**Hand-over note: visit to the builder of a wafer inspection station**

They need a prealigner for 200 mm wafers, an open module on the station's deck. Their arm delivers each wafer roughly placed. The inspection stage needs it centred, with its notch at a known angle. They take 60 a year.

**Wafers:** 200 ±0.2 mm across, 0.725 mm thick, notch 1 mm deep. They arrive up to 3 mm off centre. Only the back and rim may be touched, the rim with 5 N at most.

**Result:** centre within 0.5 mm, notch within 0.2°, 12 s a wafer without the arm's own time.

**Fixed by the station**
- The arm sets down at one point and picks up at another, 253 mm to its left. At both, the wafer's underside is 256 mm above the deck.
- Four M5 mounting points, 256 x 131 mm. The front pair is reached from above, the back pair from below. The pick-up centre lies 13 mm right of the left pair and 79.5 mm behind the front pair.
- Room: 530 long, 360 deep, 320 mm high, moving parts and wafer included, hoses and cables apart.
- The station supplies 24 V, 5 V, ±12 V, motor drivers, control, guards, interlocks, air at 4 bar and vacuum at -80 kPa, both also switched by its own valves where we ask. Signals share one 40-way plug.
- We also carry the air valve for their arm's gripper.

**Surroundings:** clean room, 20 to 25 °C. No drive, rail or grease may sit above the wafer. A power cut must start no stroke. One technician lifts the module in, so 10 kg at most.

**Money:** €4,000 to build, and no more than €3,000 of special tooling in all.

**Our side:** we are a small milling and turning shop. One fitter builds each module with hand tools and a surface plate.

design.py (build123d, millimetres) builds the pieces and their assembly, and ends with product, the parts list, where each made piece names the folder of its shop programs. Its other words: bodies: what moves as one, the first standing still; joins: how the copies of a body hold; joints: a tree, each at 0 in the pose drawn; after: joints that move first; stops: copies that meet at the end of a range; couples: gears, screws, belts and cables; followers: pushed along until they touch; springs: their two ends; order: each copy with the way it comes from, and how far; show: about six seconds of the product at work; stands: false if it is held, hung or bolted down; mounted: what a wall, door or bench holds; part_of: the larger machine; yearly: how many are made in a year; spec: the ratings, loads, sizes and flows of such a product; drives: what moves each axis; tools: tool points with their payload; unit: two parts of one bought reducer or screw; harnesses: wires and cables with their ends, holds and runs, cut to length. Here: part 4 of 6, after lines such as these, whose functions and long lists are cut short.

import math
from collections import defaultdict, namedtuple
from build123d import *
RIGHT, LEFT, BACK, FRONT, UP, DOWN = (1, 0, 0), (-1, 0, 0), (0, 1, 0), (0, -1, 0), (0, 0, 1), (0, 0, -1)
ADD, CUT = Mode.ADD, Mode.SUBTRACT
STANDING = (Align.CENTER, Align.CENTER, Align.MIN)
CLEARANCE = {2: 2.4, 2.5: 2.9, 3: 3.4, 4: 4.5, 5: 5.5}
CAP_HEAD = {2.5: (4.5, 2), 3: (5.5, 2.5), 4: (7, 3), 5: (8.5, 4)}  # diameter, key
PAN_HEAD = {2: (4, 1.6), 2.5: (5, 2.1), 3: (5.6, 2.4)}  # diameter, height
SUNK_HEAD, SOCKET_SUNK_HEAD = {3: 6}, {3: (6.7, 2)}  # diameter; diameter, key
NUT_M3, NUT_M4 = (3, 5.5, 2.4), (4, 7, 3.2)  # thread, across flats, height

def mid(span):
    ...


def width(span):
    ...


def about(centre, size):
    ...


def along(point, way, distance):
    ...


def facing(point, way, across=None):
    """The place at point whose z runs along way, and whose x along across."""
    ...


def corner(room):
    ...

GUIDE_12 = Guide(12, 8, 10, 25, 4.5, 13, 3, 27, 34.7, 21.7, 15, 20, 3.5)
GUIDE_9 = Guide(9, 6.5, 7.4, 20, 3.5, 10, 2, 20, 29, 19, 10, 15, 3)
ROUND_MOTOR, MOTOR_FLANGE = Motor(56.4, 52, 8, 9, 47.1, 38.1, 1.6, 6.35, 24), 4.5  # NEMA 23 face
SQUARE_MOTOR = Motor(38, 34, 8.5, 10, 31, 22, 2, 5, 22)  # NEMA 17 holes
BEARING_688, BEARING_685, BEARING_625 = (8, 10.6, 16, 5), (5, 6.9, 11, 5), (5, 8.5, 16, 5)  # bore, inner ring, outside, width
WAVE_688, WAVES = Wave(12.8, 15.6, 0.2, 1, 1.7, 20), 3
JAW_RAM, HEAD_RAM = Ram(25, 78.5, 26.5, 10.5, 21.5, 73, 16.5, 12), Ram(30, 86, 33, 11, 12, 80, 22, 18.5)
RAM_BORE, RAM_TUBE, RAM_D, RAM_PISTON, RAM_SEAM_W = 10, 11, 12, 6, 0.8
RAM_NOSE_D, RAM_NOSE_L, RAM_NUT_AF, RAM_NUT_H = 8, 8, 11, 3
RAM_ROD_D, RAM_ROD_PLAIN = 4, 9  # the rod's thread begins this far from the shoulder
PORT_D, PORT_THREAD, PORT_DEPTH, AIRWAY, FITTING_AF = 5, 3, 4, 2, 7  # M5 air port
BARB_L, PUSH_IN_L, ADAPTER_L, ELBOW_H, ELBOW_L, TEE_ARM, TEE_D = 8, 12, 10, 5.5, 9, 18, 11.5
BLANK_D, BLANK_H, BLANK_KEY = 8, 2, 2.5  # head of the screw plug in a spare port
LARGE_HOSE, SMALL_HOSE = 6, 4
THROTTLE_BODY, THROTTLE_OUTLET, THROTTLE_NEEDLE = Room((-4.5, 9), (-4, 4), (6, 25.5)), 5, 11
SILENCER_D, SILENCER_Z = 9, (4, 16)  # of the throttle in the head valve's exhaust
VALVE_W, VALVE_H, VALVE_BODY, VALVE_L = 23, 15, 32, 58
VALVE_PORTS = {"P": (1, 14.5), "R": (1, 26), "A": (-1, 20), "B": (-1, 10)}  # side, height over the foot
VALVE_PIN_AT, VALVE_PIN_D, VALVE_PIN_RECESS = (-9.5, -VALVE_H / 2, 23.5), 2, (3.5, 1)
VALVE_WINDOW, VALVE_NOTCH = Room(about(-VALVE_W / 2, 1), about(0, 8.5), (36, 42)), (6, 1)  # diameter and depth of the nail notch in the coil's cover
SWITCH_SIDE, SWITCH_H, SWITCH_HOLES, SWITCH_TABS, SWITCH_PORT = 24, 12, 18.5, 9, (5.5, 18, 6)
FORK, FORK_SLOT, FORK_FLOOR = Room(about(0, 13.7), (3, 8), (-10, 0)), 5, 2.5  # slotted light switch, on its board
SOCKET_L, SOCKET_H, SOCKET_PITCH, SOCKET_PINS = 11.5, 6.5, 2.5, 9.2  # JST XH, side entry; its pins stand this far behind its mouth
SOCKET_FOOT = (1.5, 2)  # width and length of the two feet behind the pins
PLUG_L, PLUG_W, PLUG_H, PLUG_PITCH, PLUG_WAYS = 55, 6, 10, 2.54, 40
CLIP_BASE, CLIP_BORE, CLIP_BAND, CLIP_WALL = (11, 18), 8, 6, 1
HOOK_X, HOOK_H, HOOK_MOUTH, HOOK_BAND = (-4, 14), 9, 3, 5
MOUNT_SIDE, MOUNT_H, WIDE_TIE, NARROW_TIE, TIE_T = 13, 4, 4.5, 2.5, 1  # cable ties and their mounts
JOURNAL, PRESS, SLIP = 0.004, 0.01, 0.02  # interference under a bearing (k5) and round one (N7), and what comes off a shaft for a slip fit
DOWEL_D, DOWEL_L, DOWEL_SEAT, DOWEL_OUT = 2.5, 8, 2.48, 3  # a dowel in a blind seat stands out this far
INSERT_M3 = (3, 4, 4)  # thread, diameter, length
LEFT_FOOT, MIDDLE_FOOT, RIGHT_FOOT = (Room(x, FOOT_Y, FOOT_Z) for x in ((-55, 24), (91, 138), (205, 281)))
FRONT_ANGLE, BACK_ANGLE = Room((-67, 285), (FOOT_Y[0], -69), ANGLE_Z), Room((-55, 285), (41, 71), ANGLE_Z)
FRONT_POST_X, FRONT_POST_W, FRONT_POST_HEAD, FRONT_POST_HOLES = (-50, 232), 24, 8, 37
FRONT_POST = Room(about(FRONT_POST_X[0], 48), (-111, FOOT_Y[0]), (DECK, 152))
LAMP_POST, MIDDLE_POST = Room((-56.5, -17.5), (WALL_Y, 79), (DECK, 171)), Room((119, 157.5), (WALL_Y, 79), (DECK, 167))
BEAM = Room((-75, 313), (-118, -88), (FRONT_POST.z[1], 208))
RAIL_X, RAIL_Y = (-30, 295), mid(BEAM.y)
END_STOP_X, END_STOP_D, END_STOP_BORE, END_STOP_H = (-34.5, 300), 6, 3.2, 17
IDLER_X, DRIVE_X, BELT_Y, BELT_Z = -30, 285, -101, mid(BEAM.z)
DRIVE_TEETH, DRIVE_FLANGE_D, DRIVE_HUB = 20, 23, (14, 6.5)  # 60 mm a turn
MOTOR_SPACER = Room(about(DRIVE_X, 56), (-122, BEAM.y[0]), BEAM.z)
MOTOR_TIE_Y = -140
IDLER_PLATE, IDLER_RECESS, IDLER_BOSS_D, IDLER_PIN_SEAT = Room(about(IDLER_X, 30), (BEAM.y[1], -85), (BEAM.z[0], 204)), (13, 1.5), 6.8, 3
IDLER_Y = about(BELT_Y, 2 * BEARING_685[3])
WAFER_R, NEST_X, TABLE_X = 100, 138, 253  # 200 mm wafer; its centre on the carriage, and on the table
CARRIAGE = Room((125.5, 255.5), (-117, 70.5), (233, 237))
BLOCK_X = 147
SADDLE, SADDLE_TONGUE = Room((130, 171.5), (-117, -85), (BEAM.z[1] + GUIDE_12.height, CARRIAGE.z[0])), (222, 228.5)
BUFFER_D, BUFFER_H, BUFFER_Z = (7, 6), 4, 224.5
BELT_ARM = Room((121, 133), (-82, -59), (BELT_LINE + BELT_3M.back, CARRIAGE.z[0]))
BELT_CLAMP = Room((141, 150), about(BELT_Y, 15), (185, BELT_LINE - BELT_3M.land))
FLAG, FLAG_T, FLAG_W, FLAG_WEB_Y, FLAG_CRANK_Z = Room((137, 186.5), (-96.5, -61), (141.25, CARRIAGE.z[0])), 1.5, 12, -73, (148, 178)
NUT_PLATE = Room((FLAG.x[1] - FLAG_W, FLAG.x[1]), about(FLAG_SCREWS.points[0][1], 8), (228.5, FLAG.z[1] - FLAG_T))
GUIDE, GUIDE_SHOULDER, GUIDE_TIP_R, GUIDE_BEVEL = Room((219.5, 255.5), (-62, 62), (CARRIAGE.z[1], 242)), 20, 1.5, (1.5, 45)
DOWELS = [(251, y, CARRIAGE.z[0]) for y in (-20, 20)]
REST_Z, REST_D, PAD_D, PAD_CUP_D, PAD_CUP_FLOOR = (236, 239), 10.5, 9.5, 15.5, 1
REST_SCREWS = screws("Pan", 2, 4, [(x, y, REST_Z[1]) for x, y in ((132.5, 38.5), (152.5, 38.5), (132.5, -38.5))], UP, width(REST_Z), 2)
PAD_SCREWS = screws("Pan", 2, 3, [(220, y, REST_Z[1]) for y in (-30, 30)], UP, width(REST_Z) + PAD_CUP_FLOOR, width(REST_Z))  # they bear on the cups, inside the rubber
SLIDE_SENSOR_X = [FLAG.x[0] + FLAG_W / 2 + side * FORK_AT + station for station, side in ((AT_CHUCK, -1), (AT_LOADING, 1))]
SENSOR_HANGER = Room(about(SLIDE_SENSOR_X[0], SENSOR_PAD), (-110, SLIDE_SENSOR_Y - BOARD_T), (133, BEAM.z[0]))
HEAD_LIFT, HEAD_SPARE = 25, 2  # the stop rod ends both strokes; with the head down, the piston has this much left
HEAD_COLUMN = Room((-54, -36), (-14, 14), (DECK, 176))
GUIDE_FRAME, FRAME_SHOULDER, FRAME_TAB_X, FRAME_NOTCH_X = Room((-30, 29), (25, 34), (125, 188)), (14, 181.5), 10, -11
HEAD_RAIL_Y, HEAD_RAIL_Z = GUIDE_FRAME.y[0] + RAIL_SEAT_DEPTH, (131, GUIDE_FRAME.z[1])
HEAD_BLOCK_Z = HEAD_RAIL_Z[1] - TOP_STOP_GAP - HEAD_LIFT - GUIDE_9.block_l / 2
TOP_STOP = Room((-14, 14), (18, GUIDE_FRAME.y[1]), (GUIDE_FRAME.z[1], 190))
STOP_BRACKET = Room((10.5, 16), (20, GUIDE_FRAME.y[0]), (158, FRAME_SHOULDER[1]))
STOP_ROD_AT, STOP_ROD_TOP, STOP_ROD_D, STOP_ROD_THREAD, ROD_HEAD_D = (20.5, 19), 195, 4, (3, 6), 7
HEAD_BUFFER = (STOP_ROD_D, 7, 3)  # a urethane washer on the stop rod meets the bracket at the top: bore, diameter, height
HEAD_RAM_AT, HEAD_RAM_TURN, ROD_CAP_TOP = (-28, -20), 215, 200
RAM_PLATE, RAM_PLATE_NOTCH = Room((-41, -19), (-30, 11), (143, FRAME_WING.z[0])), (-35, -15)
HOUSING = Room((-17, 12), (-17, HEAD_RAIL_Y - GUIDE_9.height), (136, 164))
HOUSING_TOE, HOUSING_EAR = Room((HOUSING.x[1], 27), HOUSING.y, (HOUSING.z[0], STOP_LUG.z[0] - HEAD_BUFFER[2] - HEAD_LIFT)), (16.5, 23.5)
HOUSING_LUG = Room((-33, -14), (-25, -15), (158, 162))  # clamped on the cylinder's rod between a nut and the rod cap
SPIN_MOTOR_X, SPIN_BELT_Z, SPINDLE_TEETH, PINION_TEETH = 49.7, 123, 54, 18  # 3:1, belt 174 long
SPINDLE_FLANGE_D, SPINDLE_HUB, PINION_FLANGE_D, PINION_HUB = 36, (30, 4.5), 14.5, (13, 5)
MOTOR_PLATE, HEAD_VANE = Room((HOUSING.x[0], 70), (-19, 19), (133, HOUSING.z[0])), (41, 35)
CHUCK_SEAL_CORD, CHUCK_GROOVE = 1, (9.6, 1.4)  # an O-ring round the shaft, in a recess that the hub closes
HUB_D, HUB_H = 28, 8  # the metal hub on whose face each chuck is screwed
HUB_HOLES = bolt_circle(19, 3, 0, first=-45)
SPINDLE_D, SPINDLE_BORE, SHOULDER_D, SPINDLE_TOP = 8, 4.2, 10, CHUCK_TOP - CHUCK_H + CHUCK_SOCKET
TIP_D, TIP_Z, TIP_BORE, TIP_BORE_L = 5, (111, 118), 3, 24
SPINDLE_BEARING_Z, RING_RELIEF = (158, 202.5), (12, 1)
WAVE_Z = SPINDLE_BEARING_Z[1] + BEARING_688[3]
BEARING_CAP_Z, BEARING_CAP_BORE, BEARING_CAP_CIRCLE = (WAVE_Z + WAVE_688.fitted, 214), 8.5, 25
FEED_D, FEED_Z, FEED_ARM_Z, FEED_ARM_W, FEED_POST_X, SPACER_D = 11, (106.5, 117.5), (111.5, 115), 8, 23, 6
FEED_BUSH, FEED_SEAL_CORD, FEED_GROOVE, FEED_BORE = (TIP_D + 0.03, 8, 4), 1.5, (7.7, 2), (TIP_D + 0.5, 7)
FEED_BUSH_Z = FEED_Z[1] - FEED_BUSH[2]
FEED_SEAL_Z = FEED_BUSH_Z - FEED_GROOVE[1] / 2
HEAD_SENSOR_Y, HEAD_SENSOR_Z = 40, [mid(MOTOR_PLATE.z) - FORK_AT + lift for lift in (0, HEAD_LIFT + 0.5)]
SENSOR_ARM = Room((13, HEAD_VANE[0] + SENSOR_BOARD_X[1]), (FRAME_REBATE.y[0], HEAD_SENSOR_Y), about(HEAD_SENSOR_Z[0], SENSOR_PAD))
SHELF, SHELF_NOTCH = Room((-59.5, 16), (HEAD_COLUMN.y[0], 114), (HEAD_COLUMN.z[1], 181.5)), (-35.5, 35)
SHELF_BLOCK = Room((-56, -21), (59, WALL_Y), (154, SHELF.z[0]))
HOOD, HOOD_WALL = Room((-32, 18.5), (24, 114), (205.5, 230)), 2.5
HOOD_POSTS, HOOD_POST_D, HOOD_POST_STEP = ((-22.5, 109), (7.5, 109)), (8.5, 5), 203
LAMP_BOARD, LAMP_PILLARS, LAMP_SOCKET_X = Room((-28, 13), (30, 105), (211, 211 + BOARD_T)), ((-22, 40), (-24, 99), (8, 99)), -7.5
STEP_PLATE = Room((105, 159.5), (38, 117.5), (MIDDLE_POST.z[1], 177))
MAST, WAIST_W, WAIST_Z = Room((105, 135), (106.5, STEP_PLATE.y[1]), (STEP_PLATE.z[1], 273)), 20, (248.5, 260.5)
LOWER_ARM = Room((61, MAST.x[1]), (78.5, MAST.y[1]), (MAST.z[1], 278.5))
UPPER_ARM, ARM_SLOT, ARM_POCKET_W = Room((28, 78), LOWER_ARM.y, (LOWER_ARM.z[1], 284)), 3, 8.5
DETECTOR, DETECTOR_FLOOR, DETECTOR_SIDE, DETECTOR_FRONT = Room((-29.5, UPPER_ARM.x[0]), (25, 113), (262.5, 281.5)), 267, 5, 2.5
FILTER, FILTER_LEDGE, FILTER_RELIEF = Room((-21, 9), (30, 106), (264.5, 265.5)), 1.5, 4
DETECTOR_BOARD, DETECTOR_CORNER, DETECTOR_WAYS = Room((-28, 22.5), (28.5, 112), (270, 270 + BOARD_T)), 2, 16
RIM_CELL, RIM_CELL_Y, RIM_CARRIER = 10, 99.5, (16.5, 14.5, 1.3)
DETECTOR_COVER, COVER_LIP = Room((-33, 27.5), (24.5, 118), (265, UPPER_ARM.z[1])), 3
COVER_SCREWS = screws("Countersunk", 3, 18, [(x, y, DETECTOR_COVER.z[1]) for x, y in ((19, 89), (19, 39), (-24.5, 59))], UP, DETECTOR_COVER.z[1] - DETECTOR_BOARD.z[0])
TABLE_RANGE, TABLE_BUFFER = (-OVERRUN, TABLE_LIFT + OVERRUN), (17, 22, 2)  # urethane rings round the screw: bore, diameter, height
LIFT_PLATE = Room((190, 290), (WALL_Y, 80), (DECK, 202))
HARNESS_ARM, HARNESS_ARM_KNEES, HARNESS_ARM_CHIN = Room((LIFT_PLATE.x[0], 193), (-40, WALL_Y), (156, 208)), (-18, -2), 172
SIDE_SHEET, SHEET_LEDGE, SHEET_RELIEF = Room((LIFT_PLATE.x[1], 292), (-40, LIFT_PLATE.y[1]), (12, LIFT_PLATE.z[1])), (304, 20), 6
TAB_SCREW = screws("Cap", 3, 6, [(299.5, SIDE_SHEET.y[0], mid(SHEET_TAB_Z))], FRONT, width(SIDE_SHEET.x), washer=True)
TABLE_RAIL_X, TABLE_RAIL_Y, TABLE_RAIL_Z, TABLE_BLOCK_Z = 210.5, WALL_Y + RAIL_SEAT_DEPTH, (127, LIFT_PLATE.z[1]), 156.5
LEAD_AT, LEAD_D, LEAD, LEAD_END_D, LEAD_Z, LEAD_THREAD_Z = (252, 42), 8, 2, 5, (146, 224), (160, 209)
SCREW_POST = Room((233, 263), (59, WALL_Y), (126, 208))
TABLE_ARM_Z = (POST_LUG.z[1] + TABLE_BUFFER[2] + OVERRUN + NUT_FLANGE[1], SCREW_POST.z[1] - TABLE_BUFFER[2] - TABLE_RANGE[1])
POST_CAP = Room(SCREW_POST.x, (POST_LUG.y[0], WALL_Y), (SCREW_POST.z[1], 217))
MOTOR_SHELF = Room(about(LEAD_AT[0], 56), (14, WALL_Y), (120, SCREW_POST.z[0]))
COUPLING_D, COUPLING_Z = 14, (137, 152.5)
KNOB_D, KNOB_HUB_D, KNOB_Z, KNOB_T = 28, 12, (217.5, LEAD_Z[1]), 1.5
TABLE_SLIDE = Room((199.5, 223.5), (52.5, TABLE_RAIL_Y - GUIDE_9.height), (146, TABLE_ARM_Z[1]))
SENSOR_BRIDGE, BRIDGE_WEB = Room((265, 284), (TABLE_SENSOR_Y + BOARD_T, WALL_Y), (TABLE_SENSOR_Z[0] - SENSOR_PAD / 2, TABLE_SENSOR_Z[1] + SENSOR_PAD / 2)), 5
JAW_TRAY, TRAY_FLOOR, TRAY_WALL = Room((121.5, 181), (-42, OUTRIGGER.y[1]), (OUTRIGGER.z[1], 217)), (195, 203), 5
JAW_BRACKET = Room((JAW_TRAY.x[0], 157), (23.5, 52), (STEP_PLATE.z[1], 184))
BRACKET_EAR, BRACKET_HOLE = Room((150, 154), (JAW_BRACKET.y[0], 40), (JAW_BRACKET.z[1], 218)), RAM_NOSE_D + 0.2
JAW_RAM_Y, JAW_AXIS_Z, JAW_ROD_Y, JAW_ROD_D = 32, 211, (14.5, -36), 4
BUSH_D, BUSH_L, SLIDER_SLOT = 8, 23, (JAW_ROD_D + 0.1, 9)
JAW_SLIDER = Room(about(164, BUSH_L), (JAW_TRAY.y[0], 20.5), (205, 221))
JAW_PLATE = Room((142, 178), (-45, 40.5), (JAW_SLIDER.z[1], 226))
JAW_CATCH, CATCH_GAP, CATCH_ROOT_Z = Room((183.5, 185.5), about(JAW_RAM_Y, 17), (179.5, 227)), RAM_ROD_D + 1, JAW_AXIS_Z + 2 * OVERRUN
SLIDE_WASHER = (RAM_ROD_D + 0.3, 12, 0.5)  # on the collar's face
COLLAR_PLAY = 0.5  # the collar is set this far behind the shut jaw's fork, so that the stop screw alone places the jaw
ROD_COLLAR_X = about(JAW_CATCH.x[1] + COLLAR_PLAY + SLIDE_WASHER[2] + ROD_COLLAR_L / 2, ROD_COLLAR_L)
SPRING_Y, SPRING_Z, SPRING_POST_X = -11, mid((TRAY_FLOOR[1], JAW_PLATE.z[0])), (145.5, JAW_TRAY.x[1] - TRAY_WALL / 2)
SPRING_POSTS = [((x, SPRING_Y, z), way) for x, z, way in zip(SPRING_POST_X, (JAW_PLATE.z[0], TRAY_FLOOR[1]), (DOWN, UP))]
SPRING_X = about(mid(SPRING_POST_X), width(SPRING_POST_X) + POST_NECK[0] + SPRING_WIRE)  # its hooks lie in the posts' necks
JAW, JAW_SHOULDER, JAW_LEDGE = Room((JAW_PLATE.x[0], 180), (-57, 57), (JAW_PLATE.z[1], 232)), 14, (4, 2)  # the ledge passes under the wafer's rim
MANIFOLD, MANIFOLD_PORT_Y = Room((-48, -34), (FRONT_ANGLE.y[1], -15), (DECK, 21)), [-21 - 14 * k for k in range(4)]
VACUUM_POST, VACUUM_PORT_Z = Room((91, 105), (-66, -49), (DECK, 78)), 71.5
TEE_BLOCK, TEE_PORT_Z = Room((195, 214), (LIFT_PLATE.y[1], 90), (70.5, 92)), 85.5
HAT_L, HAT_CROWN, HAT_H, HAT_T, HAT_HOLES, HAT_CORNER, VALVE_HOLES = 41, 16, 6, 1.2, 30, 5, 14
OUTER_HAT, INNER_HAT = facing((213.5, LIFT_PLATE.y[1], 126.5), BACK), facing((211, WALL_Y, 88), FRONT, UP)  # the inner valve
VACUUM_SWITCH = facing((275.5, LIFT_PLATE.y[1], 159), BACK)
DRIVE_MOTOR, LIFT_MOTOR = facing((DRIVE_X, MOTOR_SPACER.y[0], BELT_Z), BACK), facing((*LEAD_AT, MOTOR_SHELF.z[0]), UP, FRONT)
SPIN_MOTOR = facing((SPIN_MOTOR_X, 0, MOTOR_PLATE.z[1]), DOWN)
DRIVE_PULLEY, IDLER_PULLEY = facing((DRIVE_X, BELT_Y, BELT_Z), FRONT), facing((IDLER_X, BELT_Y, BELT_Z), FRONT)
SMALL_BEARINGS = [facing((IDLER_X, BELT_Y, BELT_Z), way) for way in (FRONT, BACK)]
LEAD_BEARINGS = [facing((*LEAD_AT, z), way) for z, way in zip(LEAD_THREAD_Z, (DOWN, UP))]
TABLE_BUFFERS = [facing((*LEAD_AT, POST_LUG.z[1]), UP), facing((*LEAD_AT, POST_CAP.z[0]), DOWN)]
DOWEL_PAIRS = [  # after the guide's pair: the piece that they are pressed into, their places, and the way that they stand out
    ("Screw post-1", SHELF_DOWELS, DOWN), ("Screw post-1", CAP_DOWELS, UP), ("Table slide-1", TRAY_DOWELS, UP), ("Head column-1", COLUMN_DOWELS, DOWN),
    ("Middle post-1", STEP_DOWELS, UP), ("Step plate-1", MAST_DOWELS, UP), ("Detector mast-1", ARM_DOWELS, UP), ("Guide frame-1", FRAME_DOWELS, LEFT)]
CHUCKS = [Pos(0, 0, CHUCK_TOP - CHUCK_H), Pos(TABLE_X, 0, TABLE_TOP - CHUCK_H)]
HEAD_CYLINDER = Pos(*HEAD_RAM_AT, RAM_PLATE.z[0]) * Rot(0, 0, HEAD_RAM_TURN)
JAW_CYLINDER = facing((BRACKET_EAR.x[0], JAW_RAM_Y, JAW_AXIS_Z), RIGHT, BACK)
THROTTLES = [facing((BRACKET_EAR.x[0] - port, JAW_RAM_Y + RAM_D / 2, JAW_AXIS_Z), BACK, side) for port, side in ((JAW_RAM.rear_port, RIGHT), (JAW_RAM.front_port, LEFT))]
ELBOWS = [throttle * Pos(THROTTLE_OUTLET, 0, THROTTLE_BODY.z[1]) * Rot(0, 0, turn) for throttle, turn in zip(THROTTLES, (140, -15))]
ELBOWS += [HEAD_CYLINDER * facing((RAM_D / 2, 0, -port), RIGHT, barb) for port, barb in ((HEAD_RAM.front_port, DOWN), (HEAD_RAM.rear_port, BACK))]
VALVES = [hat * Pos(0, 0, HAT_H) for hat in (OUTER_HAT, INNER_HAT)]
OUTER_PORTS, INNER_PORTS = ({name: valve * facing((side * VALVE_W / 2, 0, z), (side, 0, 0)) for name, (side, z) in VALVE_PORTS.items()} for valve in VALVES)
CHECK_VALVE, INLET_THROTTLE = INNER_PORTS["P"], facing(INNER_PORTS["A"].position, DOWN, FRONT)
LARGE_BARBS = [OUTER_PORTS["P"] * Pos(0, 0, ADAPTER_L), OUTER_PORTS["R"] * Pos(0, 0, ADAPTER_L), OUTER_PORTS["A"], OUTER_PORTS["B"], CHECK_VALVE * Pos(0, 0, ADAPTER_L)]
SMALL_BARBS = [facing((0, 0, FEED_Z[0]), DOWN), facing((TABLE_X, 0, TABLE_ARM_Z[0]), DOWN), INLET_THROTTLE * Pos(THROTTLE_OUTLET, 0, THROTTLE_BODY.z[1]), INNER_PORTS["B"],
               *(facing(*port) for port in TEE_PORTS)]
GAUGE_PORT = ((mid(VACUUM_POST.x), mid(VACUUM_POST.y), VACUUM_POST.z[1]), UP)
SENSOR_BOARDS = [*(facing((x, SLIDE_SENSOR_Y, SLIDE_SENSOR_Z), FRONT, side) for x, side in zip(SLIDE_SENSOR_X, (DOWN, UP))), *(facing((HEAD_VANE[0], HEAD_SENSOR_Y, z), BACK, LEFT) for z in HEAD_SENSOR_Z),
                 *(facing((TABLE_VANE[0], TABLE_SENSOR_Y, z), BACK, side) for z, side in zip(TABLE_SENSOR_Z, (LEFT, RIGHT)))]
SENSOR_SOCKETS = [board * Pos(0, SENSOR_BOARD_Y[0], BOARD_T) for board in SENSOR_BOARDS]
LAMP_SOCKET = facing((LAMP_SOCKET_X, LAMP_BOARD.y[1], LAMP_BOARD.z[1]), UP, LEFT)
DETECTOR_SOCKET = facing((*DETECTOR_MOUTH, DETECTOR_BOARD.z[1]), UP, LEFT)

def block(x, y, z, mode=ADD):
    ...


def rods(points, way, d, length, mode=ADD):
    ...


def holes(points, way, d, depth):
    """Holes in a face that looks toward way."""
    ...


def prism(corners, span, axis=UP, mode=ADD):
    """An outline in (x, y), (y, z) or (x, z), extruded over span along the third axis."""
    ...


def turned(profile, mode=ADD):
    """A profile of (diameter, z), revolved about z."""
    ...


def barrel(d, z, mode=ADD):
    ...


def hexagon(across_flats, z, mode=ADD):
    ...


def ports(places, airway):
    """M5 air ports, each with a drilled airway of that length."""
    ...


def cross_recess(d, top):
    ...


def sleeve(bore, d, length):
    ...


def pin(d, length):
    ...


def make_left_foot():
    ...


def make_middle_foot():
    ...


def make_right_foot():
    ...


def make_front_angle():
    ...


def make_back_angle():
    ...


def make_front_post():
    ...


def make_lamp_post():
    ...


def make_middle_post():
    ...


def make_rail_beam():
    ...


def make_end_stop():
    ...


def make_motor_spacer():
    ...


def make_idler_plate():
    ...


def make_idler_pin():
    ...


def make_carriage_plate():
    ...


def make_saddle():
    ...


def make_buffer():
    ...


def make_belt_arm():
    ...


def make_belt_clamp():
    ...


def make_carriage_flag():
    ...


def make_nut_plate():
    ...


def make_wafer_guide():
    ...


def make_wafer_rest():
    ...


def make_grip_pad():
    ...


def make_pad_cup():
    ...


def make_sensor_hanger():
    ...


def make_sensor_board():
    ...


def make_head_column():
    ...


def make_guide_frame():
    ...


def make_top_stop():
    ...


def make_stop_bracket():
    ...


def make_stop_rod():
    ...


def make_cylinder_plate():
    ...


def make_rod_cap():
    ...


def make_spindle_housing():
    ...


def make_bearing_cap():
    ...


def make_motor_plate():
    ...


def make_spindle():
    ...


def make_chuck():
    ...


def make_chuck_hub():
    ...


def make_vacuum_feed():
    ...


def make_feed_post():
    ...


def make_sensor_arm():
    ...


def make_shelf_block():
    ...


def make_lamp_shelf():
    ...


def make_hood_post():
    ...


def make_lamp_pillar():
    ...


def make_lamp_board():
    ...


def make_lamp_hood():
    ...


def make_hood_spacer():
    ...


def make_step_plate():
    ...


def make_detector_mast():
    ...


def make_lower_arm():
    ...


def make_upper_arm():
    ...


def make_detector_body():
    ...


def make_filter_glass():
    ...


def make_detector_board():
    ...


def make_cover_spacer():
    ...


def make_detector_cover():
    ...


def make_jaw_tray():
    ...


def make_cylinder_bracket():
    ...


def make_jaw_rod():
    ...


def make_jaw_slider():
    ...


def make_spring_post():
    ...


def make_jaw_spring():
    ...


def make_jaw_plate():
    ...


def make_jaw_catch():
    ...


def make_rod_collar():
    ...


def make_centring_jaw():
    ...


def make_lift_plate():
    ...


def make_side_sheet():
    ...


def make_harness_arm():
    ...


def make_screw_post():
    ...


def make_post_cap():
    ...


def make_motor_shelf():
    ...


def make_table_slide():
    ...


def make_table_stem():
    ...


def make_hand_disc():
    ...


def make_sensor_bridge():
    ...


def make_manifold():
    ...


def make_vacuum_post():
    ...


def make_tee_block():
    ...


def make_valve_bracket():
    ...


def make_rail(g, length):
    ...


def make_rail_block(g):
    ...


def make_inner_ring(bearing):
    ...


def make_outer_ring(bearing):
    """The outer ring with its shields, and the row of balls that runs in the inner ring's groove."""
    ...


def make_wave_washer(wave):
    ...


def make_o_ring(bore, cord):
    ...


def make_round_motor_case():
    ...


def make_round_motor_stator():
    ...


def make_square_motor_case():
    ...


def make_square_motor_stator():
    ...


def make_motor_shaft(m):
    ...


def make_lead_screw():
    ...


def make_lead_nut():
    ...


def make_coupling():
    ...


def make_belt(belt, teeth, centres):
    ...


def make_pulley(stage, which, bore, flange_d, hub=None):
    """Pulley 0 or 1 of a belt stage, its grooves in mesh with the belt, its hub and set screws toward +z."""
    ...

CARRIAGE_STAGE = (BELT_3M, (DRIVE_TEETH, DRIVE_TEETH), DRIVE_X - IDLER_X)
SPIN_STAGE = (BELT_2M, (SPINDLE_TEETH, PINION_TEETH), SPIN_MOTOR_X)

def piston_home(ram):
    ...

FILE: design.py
def make_cylinder_body(ram):
    seam = about(-ram.seam, RAM_SEAM_W)
    with BuildPart() as part:
        barrel(RAM_TUBE, (-ram.length, 0))
        barrel(RAM_D, (-ram.front_cap, seam[0]))
        barrel(RAM_D, (seam[1], 0))
        barrel(RAM_D, (-ram.length, ram.rear_cap - ram.length))
        barrel(RAM_NOSE_D, (0, RAM_NOSE_L))
        axis_points = [(0, 0, -ram.front_port), (0, 0, -ram.rear_port)]
        rods(axis_points, RIGHT, 8, RAM_D / 2)
        holes([along(p, RIGHT, RAM_D / 2) for p in axis_points], RIGHT, PORT_D, PORT_THREAD + 0.5)
        rods(axis_points, RIGHT, AIRWAY, RAM_D / 2, CUT)
        barrel(RAM_BORE, (piston_home(ram), -ram.front_cap), CUT)
        barrel(RAM_ROD_D + 0.6, (-ram.rear_port - AIRWAY, AIRWAY - ram.front_port), CUT)
        barrel(RAM_ROD_D + 0.1, (-ram.front_cap, RAM_NOSE_L), CUT)
    return part.part


def make_cylinder_rod(ram):
    with BuildPart() as part:
        barrel(RAM_ROD_D, (piston_home(ram), ram.rod_out))
        barrel(RAM_BORE - 0.1, (piston_home(ram), piston_home(ram) + RAM_PISTON))
    return part.part


def make_nut(d, across_flats, height):
    with BuildPart() as part:
        hexagon(across_flats, (0, height))
        Hole(d / 2)
    return part.part


def nipple(height):
    barrel(PORT_D, (-PORT_THREAD, 0))
    hexagon(FITTING_AF, (0, height))

def make_barb(tube_d):
    with BuildPart() as part:
        nipple(3)
        barrel(tube_d + 0.6, (3, BARB_L))  # ferrule over the tube's end
        Hole(AIRWAY / 2 + 0.25)
    return part.part


def make_port_adapter():
    with BuildPart() as part:
        nipple(ADAPTER_L)
        holes([(0, 0, ADAPTER_L)], UP, PORT_D, PORT_DEPTH)
        Hole(AIRWAY / 2 + 0.25)
    return part.part


def make_check_valve():
    with BuildPart() as part:
        nipple(ADAPTER_L)
        holes([(0, 0, ADAPTER_L)], UP, PORT_D, PORT_DEPTH)
        Hole(AIRWAY / 2)  # the way past its poppet
    return part.part


def make_port_plug():
    with BuildPart() as part:
        barrel(BLANK_D, (0, BLANK_H))
        chamfer(part.edges().sort_by(Axis.Z)[-1], 0.4)
        barrel(PORT_D, (-PORT_THREAD, 0))
        hexagon(BLANK_KEY, (0, BLANK_H), CUT)
    return part.part


def needle():
    """A throttle's needle, with its lock nut and knob."""
    barrel(5.5, (0, 4))
    hexagon(FITTING_AF, (4, 6.5))
    barrel(3, (6.5, 8.5))
    barrel(5, (8.5, 13))


def make_exhaust_throttle():
    with BuildPart() as part:
        nipple(SILENCER_Z[0])
        barrel(SILENCER_D, SILENCER_Z)
        with Locations((0, 0, SILENCER_Z[1])):
            needle()
        barrel(AIRWAY, (-PORT_THREAD, SILENCER_Z[1] - AIRWAY), CUT)
        holes([(SILENCER_D / 2, 0, mid(SILENCER_Z))], RIGHT, AIRWAY - 0.5, SILENCER_D)  # the pores of its sintered sleeve
    return part.part


def make_push_in_fitting():
    with BuildPart() as part:
        barrel(PORT_D, (-PORT_THREAD, 0))
        hexagon(8, (0, 6))
        turned([(0, 6), (7.8, 6), (7.8, PUSH_IN_L - 2.5), (6, PUSH_IN_L - 2.5), (6, PUSH_IN_L - 1.2), (9, PUSH_IN_L - 1.2), (9, PUSH_IN_L), (0, PUSH_IN_L)])
        holes([(0, 0, PUSH_IN_L)], UP, 4, PUSH_IN_L - 2)
        Hole(AIRWAY / 2 + 0.25)
    return part.part


def make_banjo_elbow():
    top = 2 * ELBOW_H - 0.5
    with BuildPart() as part:
        barrel(PORT_D, (-PORT_THREAD, 0))
        block(about(0, 8), about(0, 8), (0, top))
        hexagon(FITTING_AF, (top, top + 2.5))
        rods([(0, 0, ELBOW_H)], RIGHT, 4.6, ELBOW_L)
        rods([(0, 0, ELBOW_H)], RIGHT, AIRWAY, ELBOW_L, CUT)
        barrel(AIRWAY + 0.5, (-PORT_THREAD, ELBOW_H + AIRWAY), CUT)
    return part.part


def make_speed_controller():
    x1, top = THROTTLE_BODY.x[1], THROTTLE_BODY.z[1]
    with BuildPart() as part:
        nipple(THROTTLE_BODY.z[0])
        block(*THROTTLE_BODY)
        with Locations(facing((x1, 0, THROTTLE_NEEDLE), RIGHT)):
            needle()
        holes([(-2.5, THROTTLE_BODY.y[0], top - 2.5), (x1 - 1.8, THROTTLE_BODY.y[0], top - 8)], FRONT, 2.2, width(THROTTLE_BODY.y))
        holes([(THROTTLE_OUTLET, 0, top)], UP, PORT_D, PORT_DEPTH)
        holes([(THROTTLE_OUTLET - 1, 0, top)], UP, AIRWAY, top - THROTTLE_NEEDLE + 1.5)
        rods([(0, 0, THROTTLE_NEEDLE)], RIGHT, AIRWAY - 0.5, THROTTLE_OUTLET - 1, CUT)
        barrel(AIRWAY, (-PORT_THREAD, THROTTLE_NEEDLE + 1.5), CUT)
    return part.part


def make_push_in_tee():
    with BuildPart() as part:
        for way, d in ((RIGHT, TEE_D), (LEFT, TEE_D), (UP, TEE_D - 0.5)):
            rods([(0, 0, 0)], way, d, TEE_ARM - 2.5)
            rods([(0, 0, 0)], way, 8, TEE_ARM)
            rods([along((0, 0, 0), way, TEE_ARM - 1.2)], way, 10.5, 1.2)
        block((-12, 0), about(0, 3), (0, 12))  # mounting eye
        holes([(-8.5, -1.5, 8.5)], FRONT, 3.2, 3)
        for way, d in ((RIGHT, 4.5), (LEFT, 4.5), (UP, 4)):
            holes([along((0, 0, 0), way, TEE_ARM)], way, 6, TEE_ARM - 5)
            rods([(0, 0, 0)], way, d, TEE_ARM, CUT)
    return part.part


VALVE_PORT_FACES = [((side * VALVE_W / 2, 0, z), (side, 0, 0)) for side, z in VALVE_PORTS.values()]


def make_valve_body():
    with BuildPart() as part:
        block(about(0, VALVE_W), about(0, VALVE_H), (0, VALVE_BODY))
        chamfer(part.edges().filter_by(Axis.Z), 0.8)
        ports(VALVE_PORT_FACES, 8)
        holes([VALVE_PIN_AT], FRONT, *VALVE_PIN_RECESS)
        rods([VALVE_PIN_AT], BACK, VALVE_PIN_D, VALVE_PIN_RECESS[1])  # manual override
        holes([(x, 0, 0) for x in about(0, VALVE_HOLES)], DOWN, 2.5, 6)
    return part.part


def make_valve_coil():
    with BuildPart() as part:
        block(about(0, VALVE_W), about(0, VALVE_H), (VALVE_BODY, VALVE_L))
        fillet(part.edges().filter_by(Axis.Z), 1.5)
        block(*VALVE_WINDOW, CUT)
        holes([(0, VALVE_NOTCH[1] - (VALVE_H + VALVE_NOTCH[0]) / 2, VALVE_L)], UP, *VALVE_NOTCH)
        with Locations((8.5, -4.5, VALVE_L), (-8.5, 4.5, VALVE_L)):  # its two tie screws
            barrel(5.4, (-2, 0), CUT)
            barrel(4.6, (-2, 0))
            cross_recess(3, 0)
    return part.part


def make_vacuum_switch():
    half, (port_x, port_y, port_z) = SWITCH_SIDE / 2, SWITCH_PORT
    with BuildPart() as part:
        block((-half, half), (-half, half), (0, SWITCH_H))
        fillet(part.edges().filter_by(Axis.Z), 1.5)
        prism([(0, -half), (0, half), (-half - 1.5, half, 1.5), (-half - 1.5, -half, 1.5)], (0, 1))  # base plate
        with Locations(*((u, -u, SWITCH_H) for u in about(0, SWITCH_HOLES)), (0, 6, SWITCH_H)):  # cover screws and set-point screw
            barrel(4.4, (0, 1.8))
            cross_recess(2.5, 1.8)
        rods([(x, half, port_z) for x in (port_x, -port_x)], BACK, 4.6, port_y - half)  # vacuum port and vent
        holes([(x, port_y, port_z) for x in (port_x, -port_x)], BACK, AIRWAY, half)
        for y in about(0, SWITCH_TABS):
            block((-half - 7, -half), about(y, 4.8), about(port_z, 0.5))
        holes([(u, u, SWITCH_H) for u in about(0, SWITCH_HOLES)], UP, CLEARANCE[2.5], SWITCH_H)
    return part.part


# ---- Bought: electric parts and clips
def make_light_switch():
    with BuildPart() as part:
        block(*FORK)
        block(about(0, FORK_SLOT), FORK.y, (FORK.z[0], -FORK_FLOOR), CUT)
    return part.part


def make_socket(ways):
    """A side-entry board socket: it lies on z = 0, its mouth at y = 0 looks toward -y."""
    outside = (ways + 1) * SOCKET_PITCH + 0.6
    with BuildPart() as part:
        block(about(0, outside), (0, SOCKET_L), (0, SOCKET_H))
        block(about(0, outside - 0.7), (0, 5.2), about(SOCKET_H / 2, 5.8), CUT)
        block(about(0, outside - 2 * SOCKET_FOOT[0]), (SOCKET_L - SOCKET_FOOT[1], SOCKET_L), (0, SOCKET_H), CUT)
    return part.part


def make_rim_photodiode():
    wide, long, high = RIM_CARRIER
    with BuildPart() as part:
        block(about(0, wide), about(0, long), (0, high))
        block(about(0, RIM_CELL), about(0, RIM_CELL), (high - 0.2, high), CUT)  # window
    return part.part


def make_host_plug():
    with BuildPart() as part:
        block(about(0, PLUG_L), about(0, PLUG_W), (0, PLUG_H))
        block(about(0, 4), (PLUG_W / 2, PLUG_W / 2 + 1), (0, 6))  # polarising key
        for x in about(0, PLUG_L):
            block(about(x, 3), about(0, PLUG_W), (6.5, 8), CUT)
        with GridLocations(PLUG_PITCH, PLUG_PITCH, PLUG_WAYS // 2, 2):
            Box(1, 1, 6, align=STANDING, mode=CUT)
    return part.part


CLIP_AXIS = CLIP_WALL + CLIP_BORE / 2


def make_cable_clip():
    with BuildPart() as part:
        block(about(0, CLIP_BORE + 2 * CLIP_WALL), about(0, CLIP_BAND), (0, 2 * CLIP_AXIS))
        fillet(part.edges().filter_by(Axis.Y).group_by(Axis.Z)[-1], CLIP_BORE / 2)
        block(about(0, CLIP_BASE[0]), about(0, CLIP_BASE[1]), (0, CLIP_WALL - 0.2))
        holes([(0, -CLIP_BAND / 2, CLIP_AXIS)], FRONT, CLIP_BORE, CLIP_BAND)
    return part.part


def make_hook_clip():
    (root, tip), t = HOOK_X, CLIP_WALL
    with BuildPart() as part:
        block(about(0, CLIP_BASE[1]), about(0, CLIP_BASE[0]), (0, t))
        fillet(part.edges().filter_by(Axis.Z), 1)
        prism([(root, 0), (root, HOOK_H, 6), (tip, HOOK_H, 4), (tip, HOOK_MOUTH), (tip - t, HOOK_MOUTH), (tip - t, HOOK_H - t, 4 - t), (root + t, HOOK_H - t, 6 - t), (root + t, 0)], about(0, HOOK_BAND), BACK)
    return part.part


def make_cable_tie(d, band, bar=None, second=0):
    """A tie round a diameter d, and round a bar (length, thickness) or a second diameter that lies beside it toward -x."""
    with BuildPart() as part:
        with BuildSketch() as held:
            Circle(d / 2)
            if bar:
                Rectangle(*bar, align=(Align.MAX, Align.CENTER))
            if second:
                Rectangle((d + second) / 2, d - 0.5, align=(Align.MAX, Align.CENTER))
                with Locations((-(d + second) / 2, 0)):
                    Circle(second / 2)
            inside = held.sketch
            offset(amount=TIE_T)
        extrude(amount=band / 2, both=True)
        block((d / 2, d / 2 + band + 0.5), about(0, 1.6 * band), about(0, 1.6 * band))
        extrude(inside, amount=band, both=True, mode=CUT)
    return part.part


def make_tie_mount():
    with BuildPart() as part:
        block(about(0, MOUNT_SIDE), about(0, MOUNT_SIDE), (0, CLIP_WALL))
        fillet(part.edges().filter_by(Axis.Z), 1)
        block(about(0, 7), about(0, 4), (CLIP_WALL, MOUNT_H))
        block(about(0, 3.6), about(0, 4), (CLIP_WALL, MOUNT_H - CLIP_WALL), CUT)
    return part.part


# ---- Bought: screws
def shank(d, length):
    turned([(0, -length), (0.76 * d, -length), (d, 0.12 * d - length), (d, 0), (0, 0)])


def make_cap_screw(d, length):
    head, key = CAP_HEAD[d]
    with BuildPart() as part:
        barrel(head, (0, d))
        chamfer(part.edges().sort_by(Axis.Z)[-1], 0.09 * d)
        shank(d, length)
        hexagon(key, (0.45 * d, d), CUT)
    return part.part


def make_pan_screw(d, length):
    head, height = PAN_HEAD[d]
    with BuildPart() as part:
        barrel(head, (0, height))
        fillet(part.edges().sort_by(Axis.Z)[-1], height / 2)
        shank(d, length)
        cross_recess(d, height)
    return part.part


def make_countersunk_screw(d, length):
    with BuildPart() as part:
        turned([(0, 0), (SUNK_HEAD[d], 0), (0, -SUNK_HEAD[d] / 2)])
        shank(d, length)
        cross_recess(d, 0)
    return part.part


def make_socket_countersunk_screw(d, length):
    head, key = SOCKET_SUNK_HEAD[d]
    with BuildPart() as part:
        turned([(0, 0), (head, 0), (0, -head / 2)])
        shank(d, length)
        hexagon(key, (-0.44 * d, 0), CUT)
    return part.part


def make_set_screw(d, length):
    with BuildPart() as part:
        shank(d, length)
        hexagon(d / 2, (-d / 2, 0), CUT)
    return part.part


def make_insert(bore, d, length):
    with BuildPart() as part:
        barrel(d, (-length, 0))
        Hole(bore / 2)
    return part.part


def at_each(places, piece):
    return [place * piece for place in places]


if __name__ == "__main__":
    assembly = Compound(children=[
        corner(LEFT_FOOT) * make_left_foot(),  # Left foot-1
        corner(MIDDLE_FOOT) * make_middle_foot(),  # Middle foot-1
        corner(RIGHT_FOOT) * make_right_foot(),  # Right foot-1
        corner(FRONT_ANGLE) * make_front_angle(),  # Front angle-1
        corner(BACK_ANGLE) * make_back_angle(),  # Back angle-1
        *at_each([Pos(x - FRONT_POST_X[0], 0, 0) * corner(FRONT_POST) for x in FRONT_POST_X], make_front_post()),  # Front post
        corner(LAMP_POST) * make_lamp_post(),  # Lamp post-1
        corner(MIDDLE_POST) * make_middle_post(),  # Middle post-1

        corner(BEAM) * make_rail_beam(),  # Rail beam-1
        Pos(mid(RAIL_X), RAIL_Y, BEAM.z[1]) * make_rail(GUIDE_12, width(RAIL_X)),  # Carriage rail-1
        Pos(BLOCK_X, RAIL_Y, BEAM.z[1]) * make_rail_block(GUIDE_12),  # Carriage block-1
        *at_each([Pos(x, RAIL_Y, BEAM.z[1]) for x in END_STOP_X], make_end_stop()),  # End stop
        corner(MOTOR_SPACER) * make_motor_spacer(),  # Motor spacer-1
        *at_each([DRIVE_MOTOR, LIFT_MOTOR], make_round_motor_case()),  # Round motor case
        *at_each([DRIVE_MOTOR, LIFT_MOTOR], make_round_motor_stator()),  # Round motor stator
        *at_each([DRIVE_MOTOR, LIFT_MOTOR], make_motor_shaft(ROUND_MOTOR)),  # Round motor shaft
        facing((DRIVE_X, MOTOR_TIE_Y, BELT_Z), BACK) * Rot(0, 0, -55) * make_cable_tie(ROUND_MOTOR.side, WIDE_TIE),  # Motor tie-1
        DRIVE_PULLEY * make_pulley(CARRIAGE_STAGE, 1, ROUND_MOTOR.shaft_d, DRIVE_FLANGE_D, DRIVE_HUB),  # Drive pulley-1
        IDLER_PULLEY * make_pulley(CARRIAGE_STAGE, 0, BEARING_685[2] - PRESS, DRIVE_FLANGE_D),  # Idler pulley-1
        IDLER_PULLEY * make_belt(*CARRIAGE_STAGE),  # Carriage belt-1
        corner(IDLER_PLATE) * make_idler_plate(),  # Idler plate-1
        facing((IDLER_X, IDLER_Y[0], BELT_Z), BACK) * make_idler_pin(),  # Idler pin-1
        *at_each(SMALL_BEARINGS, make_inner_ring(BEARING_685)),  # Small bearing inner
        *at_each(SMALL_BEARINGS, make_outer_ring(BEARING_685)),  # Small bearing outer

        corner(SADDLE) * make_saddle(),  # Saddle-1
        *at_each([facing((x, RAIL_Y, BUFFER_Z), way) for x, way in zip(SADDLE.x, (RIGHT, LEFT))], make_buffer()),  # Buffer
        corner(CARRIAGE) * make_carriage_plate(),  # Carriage plate-1
        corner(BELT_ARM) * make_belt_arm(),  # Belt arm-1
        corner(BELT_CLAMP) * make_belt_clamp(),  # Belt clamp-1
        corner(FLAG) * make_carriage_flag(),  # Carriage flag-1
        corner(NUT_PLATE) * make_nut_plate(),  # Nut plate-1
        corner(GUIDE) * make_wafer_guide(),  # Wafer guide-1
        *at_each([*map(Pos, DOWELS), *(facing(along(p, way, DOWEL_OUT - DOWEL_L), way) for _, points, way in DOWEL_PAIRS for p in points)], pin(DOWEL_D, DOWEL_L)),  # Dowel
        *at_each([Pos(x, y, REST_Z[0]) for x, y, _ in REST_SCREWS.points], make_wafer_rest()),  # Wafer rest
        *at_each([Pos(x, y, REST_Z[0]) for x, y, _ in PAD_SCREWS.points], make_pad_cup()),  # Pad cup
        *at_each([Pos(x, y, REST_Z[0]) for x, y, _ in PAD_SCREWS.points], make_grip_pad()),  # Grip pad
        *at_each([Pos(x - SLIDE_SENSOR_X[0], 0, 0) * corner(SENSOR_HANGER) for x in SLIDE_SENSOR_X], make_sensor_hanger()),  # Sensor hanger
        *at_each(SENSOR_BOARDS, make_sensor_board()),  # Sensor board
        *at_each(SENSOR_BOARDS, make_light_switch()),  # Light switch
        *at_each(SENSOR_SOCKETS, make_socket(3)),  # Sensor socket

        corner(HEAD_COLUMN) * make_head_column(),  # Head column-1
        corner(GUIDE_FRAME) * make_guide_frame(),  # Guide frame-1
        facing((0, HEAD_RAIL_Y, mid(HEAD_RAIL_Z)), FRONT, UP) * make_rail(GUIDE_9, width(HEAD_RAIL_Z)),  # Head rail-1
        facing((0, HEAD_RAIL_Y, HEAD_BLOCK_Z), FRONT, UP) * make_rail_block(GUIDE_9),  # Head block-1
        corner(TOP_STOP) * make_top_stop(),  # Top stop-1
        corner(STOP_BRACKET) * make_stop_bracket(),  # Stop bracket-1
        Pos(*STOP_ROD_AT, HOUSING_TOE.z[1]) * make_stop_rod(),  # Stop rod-1
        Pos(*STOP_ROD_AT, HOUSING_TOE.z[1]) * sleeve(*HEAD_BUFFER),  # Head buffer-1
        corner(RAM_PLATE) * make_cylinder_plate(),  # Cylinder plate-1
        HEAD_CYLINDER * make_cylinder_body(HEAD_RAM),  # Head cylinder body-1
        HEAD_CYLINDER * Pos(0, 0, HEAD_SPARE) * make_cylinder_rod(HEAD_RAM),  # Head cylinder rod-1
        *at_each([HEAD_CYLINDER * Pos(0, 0, width(RAM_PLATE.z)), JAW_CYLINDER * Pos(0, 0, width(BRACKET_EAR.x))], make_nut(RAM_NOSE_D, RAM_NUT_AF, RAM_NUT_H)),  # Nose nut
        facing((*HEAD_RAM_AT, HOUSING_LUG.z[0]), DOWN) * make_nut(*NUT_M4),  # Lock nut-2
        Pos(*HEAD_RAM_AT, HOUSING_LUG.z[1]) * make_rod_cap(),  # Rod cap-1
        corner(HOUSING) * make_spindle_housing(),  # Spindle housing-1
        *at_each([Pos(0, 0, z) for z in SPINDLE_BEARING_Z], make_inner_ring(BEARING_688)),  # Spindle bearing inner
        *at_each([Pos(0, 0, z) for z in SPINDLE_BEARING_Z], make_outer_ring(BEARING_688)),  # Spindle bearing outer
        Pos(0, 0, TIP_Z[0]) * make_spindle(),  # Spindle-1
        Pos(0, 0, WAVE_Z) * make_wave_washer(WAVE_688),  # Wave washer-1
        Pos(0, 0, BEARING_CAP_Z[0]) * make_bearing_cap(),  # Bearing cap-1
        Pos(0, 0, SPIN_BELT_Z) * make_pulley(SPIN_STAGE, 0, SPINDLE_D, SPINDLE_FLANGE_D, SPINDLE_HUB),  # Spindle pulley-1
        Pos(SPIN_MOTOR_X, 0, SPIN_BELT_Z) * make_pulley(SPIN_STAGE, 1, SQUARE_MOTOR.shaft_d, PINION_FLANGE_D, PINION_HUB),  # Motor pulley-1
        Pos(0, 0, SPIN_BELT_Z) * make_belt(*SPIN_STAGE),  # Spindle belt-1
        *at_each(CHUCKS, make_chuck()),  # Chuck
        *at_each([chuck * Pos(0, 0, CHUCK_GROOVE[1] / 2) for chuck in CHUCKS], make_o_ring(SPINDLE_D, CHUCK_SEAL_CORD)),  # Chuck seal
        *at_each([chuck * facing(p, DOWN) for chuck in CHUCKS for p in HUB_HOLES], make_insert(*INSERT_M3)),  # Chuck insert
        *at_each([chuck * Pos(0, 0, -HUB_H) for chuck in CHUCKS], make_chuck_hub()),  # Chuck hub
        corner(MOTOR_PLATE) * make_motor_plate(),  # Motor plate-1
        SPIN_MOTOR * make_square_motor_case(),  # Square motor case-1
        SPIN_MOTOR * make_square_motor_stator(),  # Square motor stator-1
        SPIN_MOTOR * make_motor_shaft(SQUARE_MOTOR),  # Square motor shaft-1
        Pos(0, 0, FEED_Z[0]) * make_vacuum_feed(),  # Vacuum feed-1
        Pos(0, 0, FEED_SEAL_Z) * make_o_ring(TIP_D, FEED_SEAL_CORD),  # Feed seal-1
        Pos(0, 0, FEED_BUSH_Z) * sleeve(FEED_BUSH[0], FEED_BUSH[1] + 2 * PRESS, FEED_BUSH[2]),  # Feed bush-1
        Pos(FEED_POST_X, 0, FEED_ARM_Z[1]) * make_feed_post(),  # Feed post-1
        *at_each([Pos(0, 0, z - HEAD_SENSOR_Z[0]) * corner(SENSOR_ARM) for z in HEAD_SENSOR_Z], make_sensor_arm()),  # Sensor arm

        corner(SHELF_BLOCK) * make_shelf_block(),  # Shelf block-1
        corner(SHELF) * make_lamp_shelf(),  # Lamp shelf-1
        *at_each([Pos(x, y, SHELF.z[1]) for x, y in HOOD_POSTS], make_hood_post()),  # Hood post
        *at_each([Pos(x, y, SHELF.z[1]) for x, y in LAMP_PILLARS], make_lamp_pillar()),  # Lamp pillar
        corner(LAMP_BOARD) * make_lamp_board(),  # Lamp board-1
        LAMP_SOCKET * make_socket(2),  # Lamp socket-1
        Pos(*LAMP_PILLARS[0], LAMP_BOARD.z[1]) * make_hood_spacer(),  # Hood spacer-1
        corner(HOOD) * make_lamp_hood(),  # Lamp hood-1
        corner(STEP_PLATE) * make_step_plate(),  # Step plate-1
        corner(MAST) * make_detector_mast(),  # Detector mast-1
        corner(LOWER_ARM) * make_lower_arm(),  # Lower arm-1
        corner(UPPER_ARM) * make_upper_arm(),  # Upper arm-1
        corner(DETECTOR) * make_detector_body(),  # Detector body-1
        corner(FILTER) * make_filter_glass(),  # Filter glass-1
        corner(DETECTOR_BOARD) * make_detector_board(),  # Detector board-1
        DETECTOR_SOCKET * make_socket(DETECTOR_WAYS),  # Detector socket-1
        facing((0, RIM_CELL_Y, DETECTOR_BOARD.z[0]), DOWN) * make_rim_photodiode(),
        *at_each([Pos(x, y, DETECTOR_BOARD.z[1]) for x, y, _ in COVER_SCREWS.points], make_cover_spacer()),  # Cover spacer
        corner(DETECTOR_COVER) * make_detector_cover(),  # Detector cover-1

        corner(JAW_TRAY) * make_jaw_tray(),  # Jaw tray-1
        *at_each([facing((JAW_TRAY.x[0], y, JAW_AXIS_Z), RIGHT) for y in JAW_ROD_Y], make_jaw_rod()),  # Jaw rod
        corner(JAW_SLIDER) * make_jaw_slider(),  # Jaw slider-1

        facing((JAW_SLIDER.x[0], JAW_ROD_Y[0], JAW_AXIS_Z), RIGHT) * sleeve(JAW_ROD_D + 0.03, BUSH_D - SLIP, BUSH_L),  # Jaw bush-1
        facing((JAW_TRAY.x[1], 0, JAW_AXIS_Z), RIGHT) * make_nut(*NUT_M4),  # Lock nut-1
        corner(JAW_PLATE) * make_jaw_plate(),  # Jaw plate-1
        corner(JAW_CATCH) * make_jaw_catch(),  # Jaw catch-1
        facing((ROD_COLLAR_X[0], JAW_RAM_Y, JAW_AXIS_Z), RIGHT, UP) * make_rod_collar(),  # Rod collar-1
        facing((JAW_CATCH.x[1] + COLLAR_PLAY, JAW_RAM_Y, JAW_AXIS_Z), RIGHT) * sleeve(*SLIDE_WASHER),  # Slide washer-1
        *at_each([facing(*post) for post in SPRING_POSTS], make_spring_post()),  # Spring post
        facing((SPRING_X[0], SPRING_Y, SPRING_Z), RIGHT) * make_jaw_spring(),  # Jaw spring-1
        corner(JAW) * make_centring_jaw(),  # Centring jaw-1
        corner(JAW_BRACKET) * make_cylinder_bracket(),  # Cylinder bracket-1
        JAW_CYLINDER * make_cylinder_body(JAW_RAM),  # Jaw cylinder body-1
        JAW_CYLINDER * Pos(0, 0, JAW_RAM.stroke) * make_cylinder_rod(JAW_RAM),  # Jaw cylinder rod-1
        *at_each(THROTTLES, make_speed_controller()),  # Speed controller

        corner(LIFT_PLATE) * make_lift_plate(),  # Lift plate-1
        corner(SIDE_SHEET) * make_side_sheet(),  # Side sheet-1
        facing(along(TAB_SCREW.points[0], BACK, TAB_SCREW.grip), BACK) * make_nut(*NUT_M3),  # Tab nut-1
        corner(HARNESS_ARM) * make_harness_arm(),  # Harness arm-1
        facing((TABLE_RAIL_X, TABLE_RAIL_Y, mid(TABLE_RAIL_Z)), FRONT, UP) * make_rail(GUIDE_9, width(TABLE_RAIL_Z)),  # Table rail-1
        facing((TABLE_RAIL_X, TABLE_RAIL_Y, TABLE_BLOCK_Z), FRONT, UP) * make_rail_block(GUIDE_9),  # Table block-1
        corner(SCREW_POST) * make_screw_post(),  # Screw post-1
        corner(POST_CAP) * make_post_cap(),  # Post cap-1
        *at_each(LEAD_BEARINGS, make_inner_ring(BEARING_625)),  # Lead bearing inner
        *at_each(LEAD_BEARINGS, make_outer_ring(BEARING_625)),  # Lead bearing outer
        *at_each(TABLE_BUFFERS, sleeve(*TABLE_BUFFER)),  # Table buffer
        corner(MOTOR_SHELF) * make_motor_shelf(),  # Motor shelf-1
        facing((*LEAD_AT, LEAD_Z[0]), UP, FRONT) * make_lead_screw(),  # Lead screw-1
        Pos(*LEAD_AT, TABLE_ARM_Z[0]) * make_lead_nut(),  # Lead nut-1
        Pos(*LEAD_AT, COUPLING_Z[0]) * make_coupling(),  # Coupling-1
        Pos(*LEAD_AT, KNOB_Z[0]) * make_hand_disc(),  # Hand disc-1
        corner(TABLE_SLIDE) * make_table_slide(),  # Table slide-1
        Pos(TABLE_X, 0, TABLE_ARM_Z[0]) * make_table_stem(),  # Table stem-1
        corner(SENSOR_BRIDGE) * make_sensor_bridge(),  # Sensor bridge-1

        corner(MANIFOLD) * make_manifold(),  # Manifold-1
        corner(VACUUM_POST) * make_vacuum_post(),  # Vacuum post-1
        facing(*GAUGE_PORT) * make_port_plug(),  # Port plug-1
        corner(TEE_BLOCK) * make_tee_block(),  # Tee block-1
        *at_each([OUTER_HAT, INNER_HAT], make_valve_bracket()),  # Valve bracket
        *at_each(VALVES, make_valve_body()),  # Valve body
        *at_each(VALVES, make_valve_coil()),  # Valve coil
        VACUUM_SWITCH * make_vacuum_switch(),  # Vacuum switch-1
        *at_each([OUTER_PORTS["P"], OUTER_PORTS["R"]], make_port_adapter()),  # Port adapter
        INNER_PORTS["R"] * make_exhaust_throttle(),  # Exhaust throttle-1
        INLET_THROTTLE * make_speed_controller(),  # Inlet throttle-1
        CHECK_VALVE * make_check_valve(),  # Check valve-1
        *at_each(LARGE_BARBS, make_barb(LARGE_HOSE)),  # Large barb
        *at_each(SMALL_BARBS, make_barb(SMALL_HOSE)),  # Small barb
        *at_each(ELBOWS, make_banjo_elbow()),  # Banjo elbow
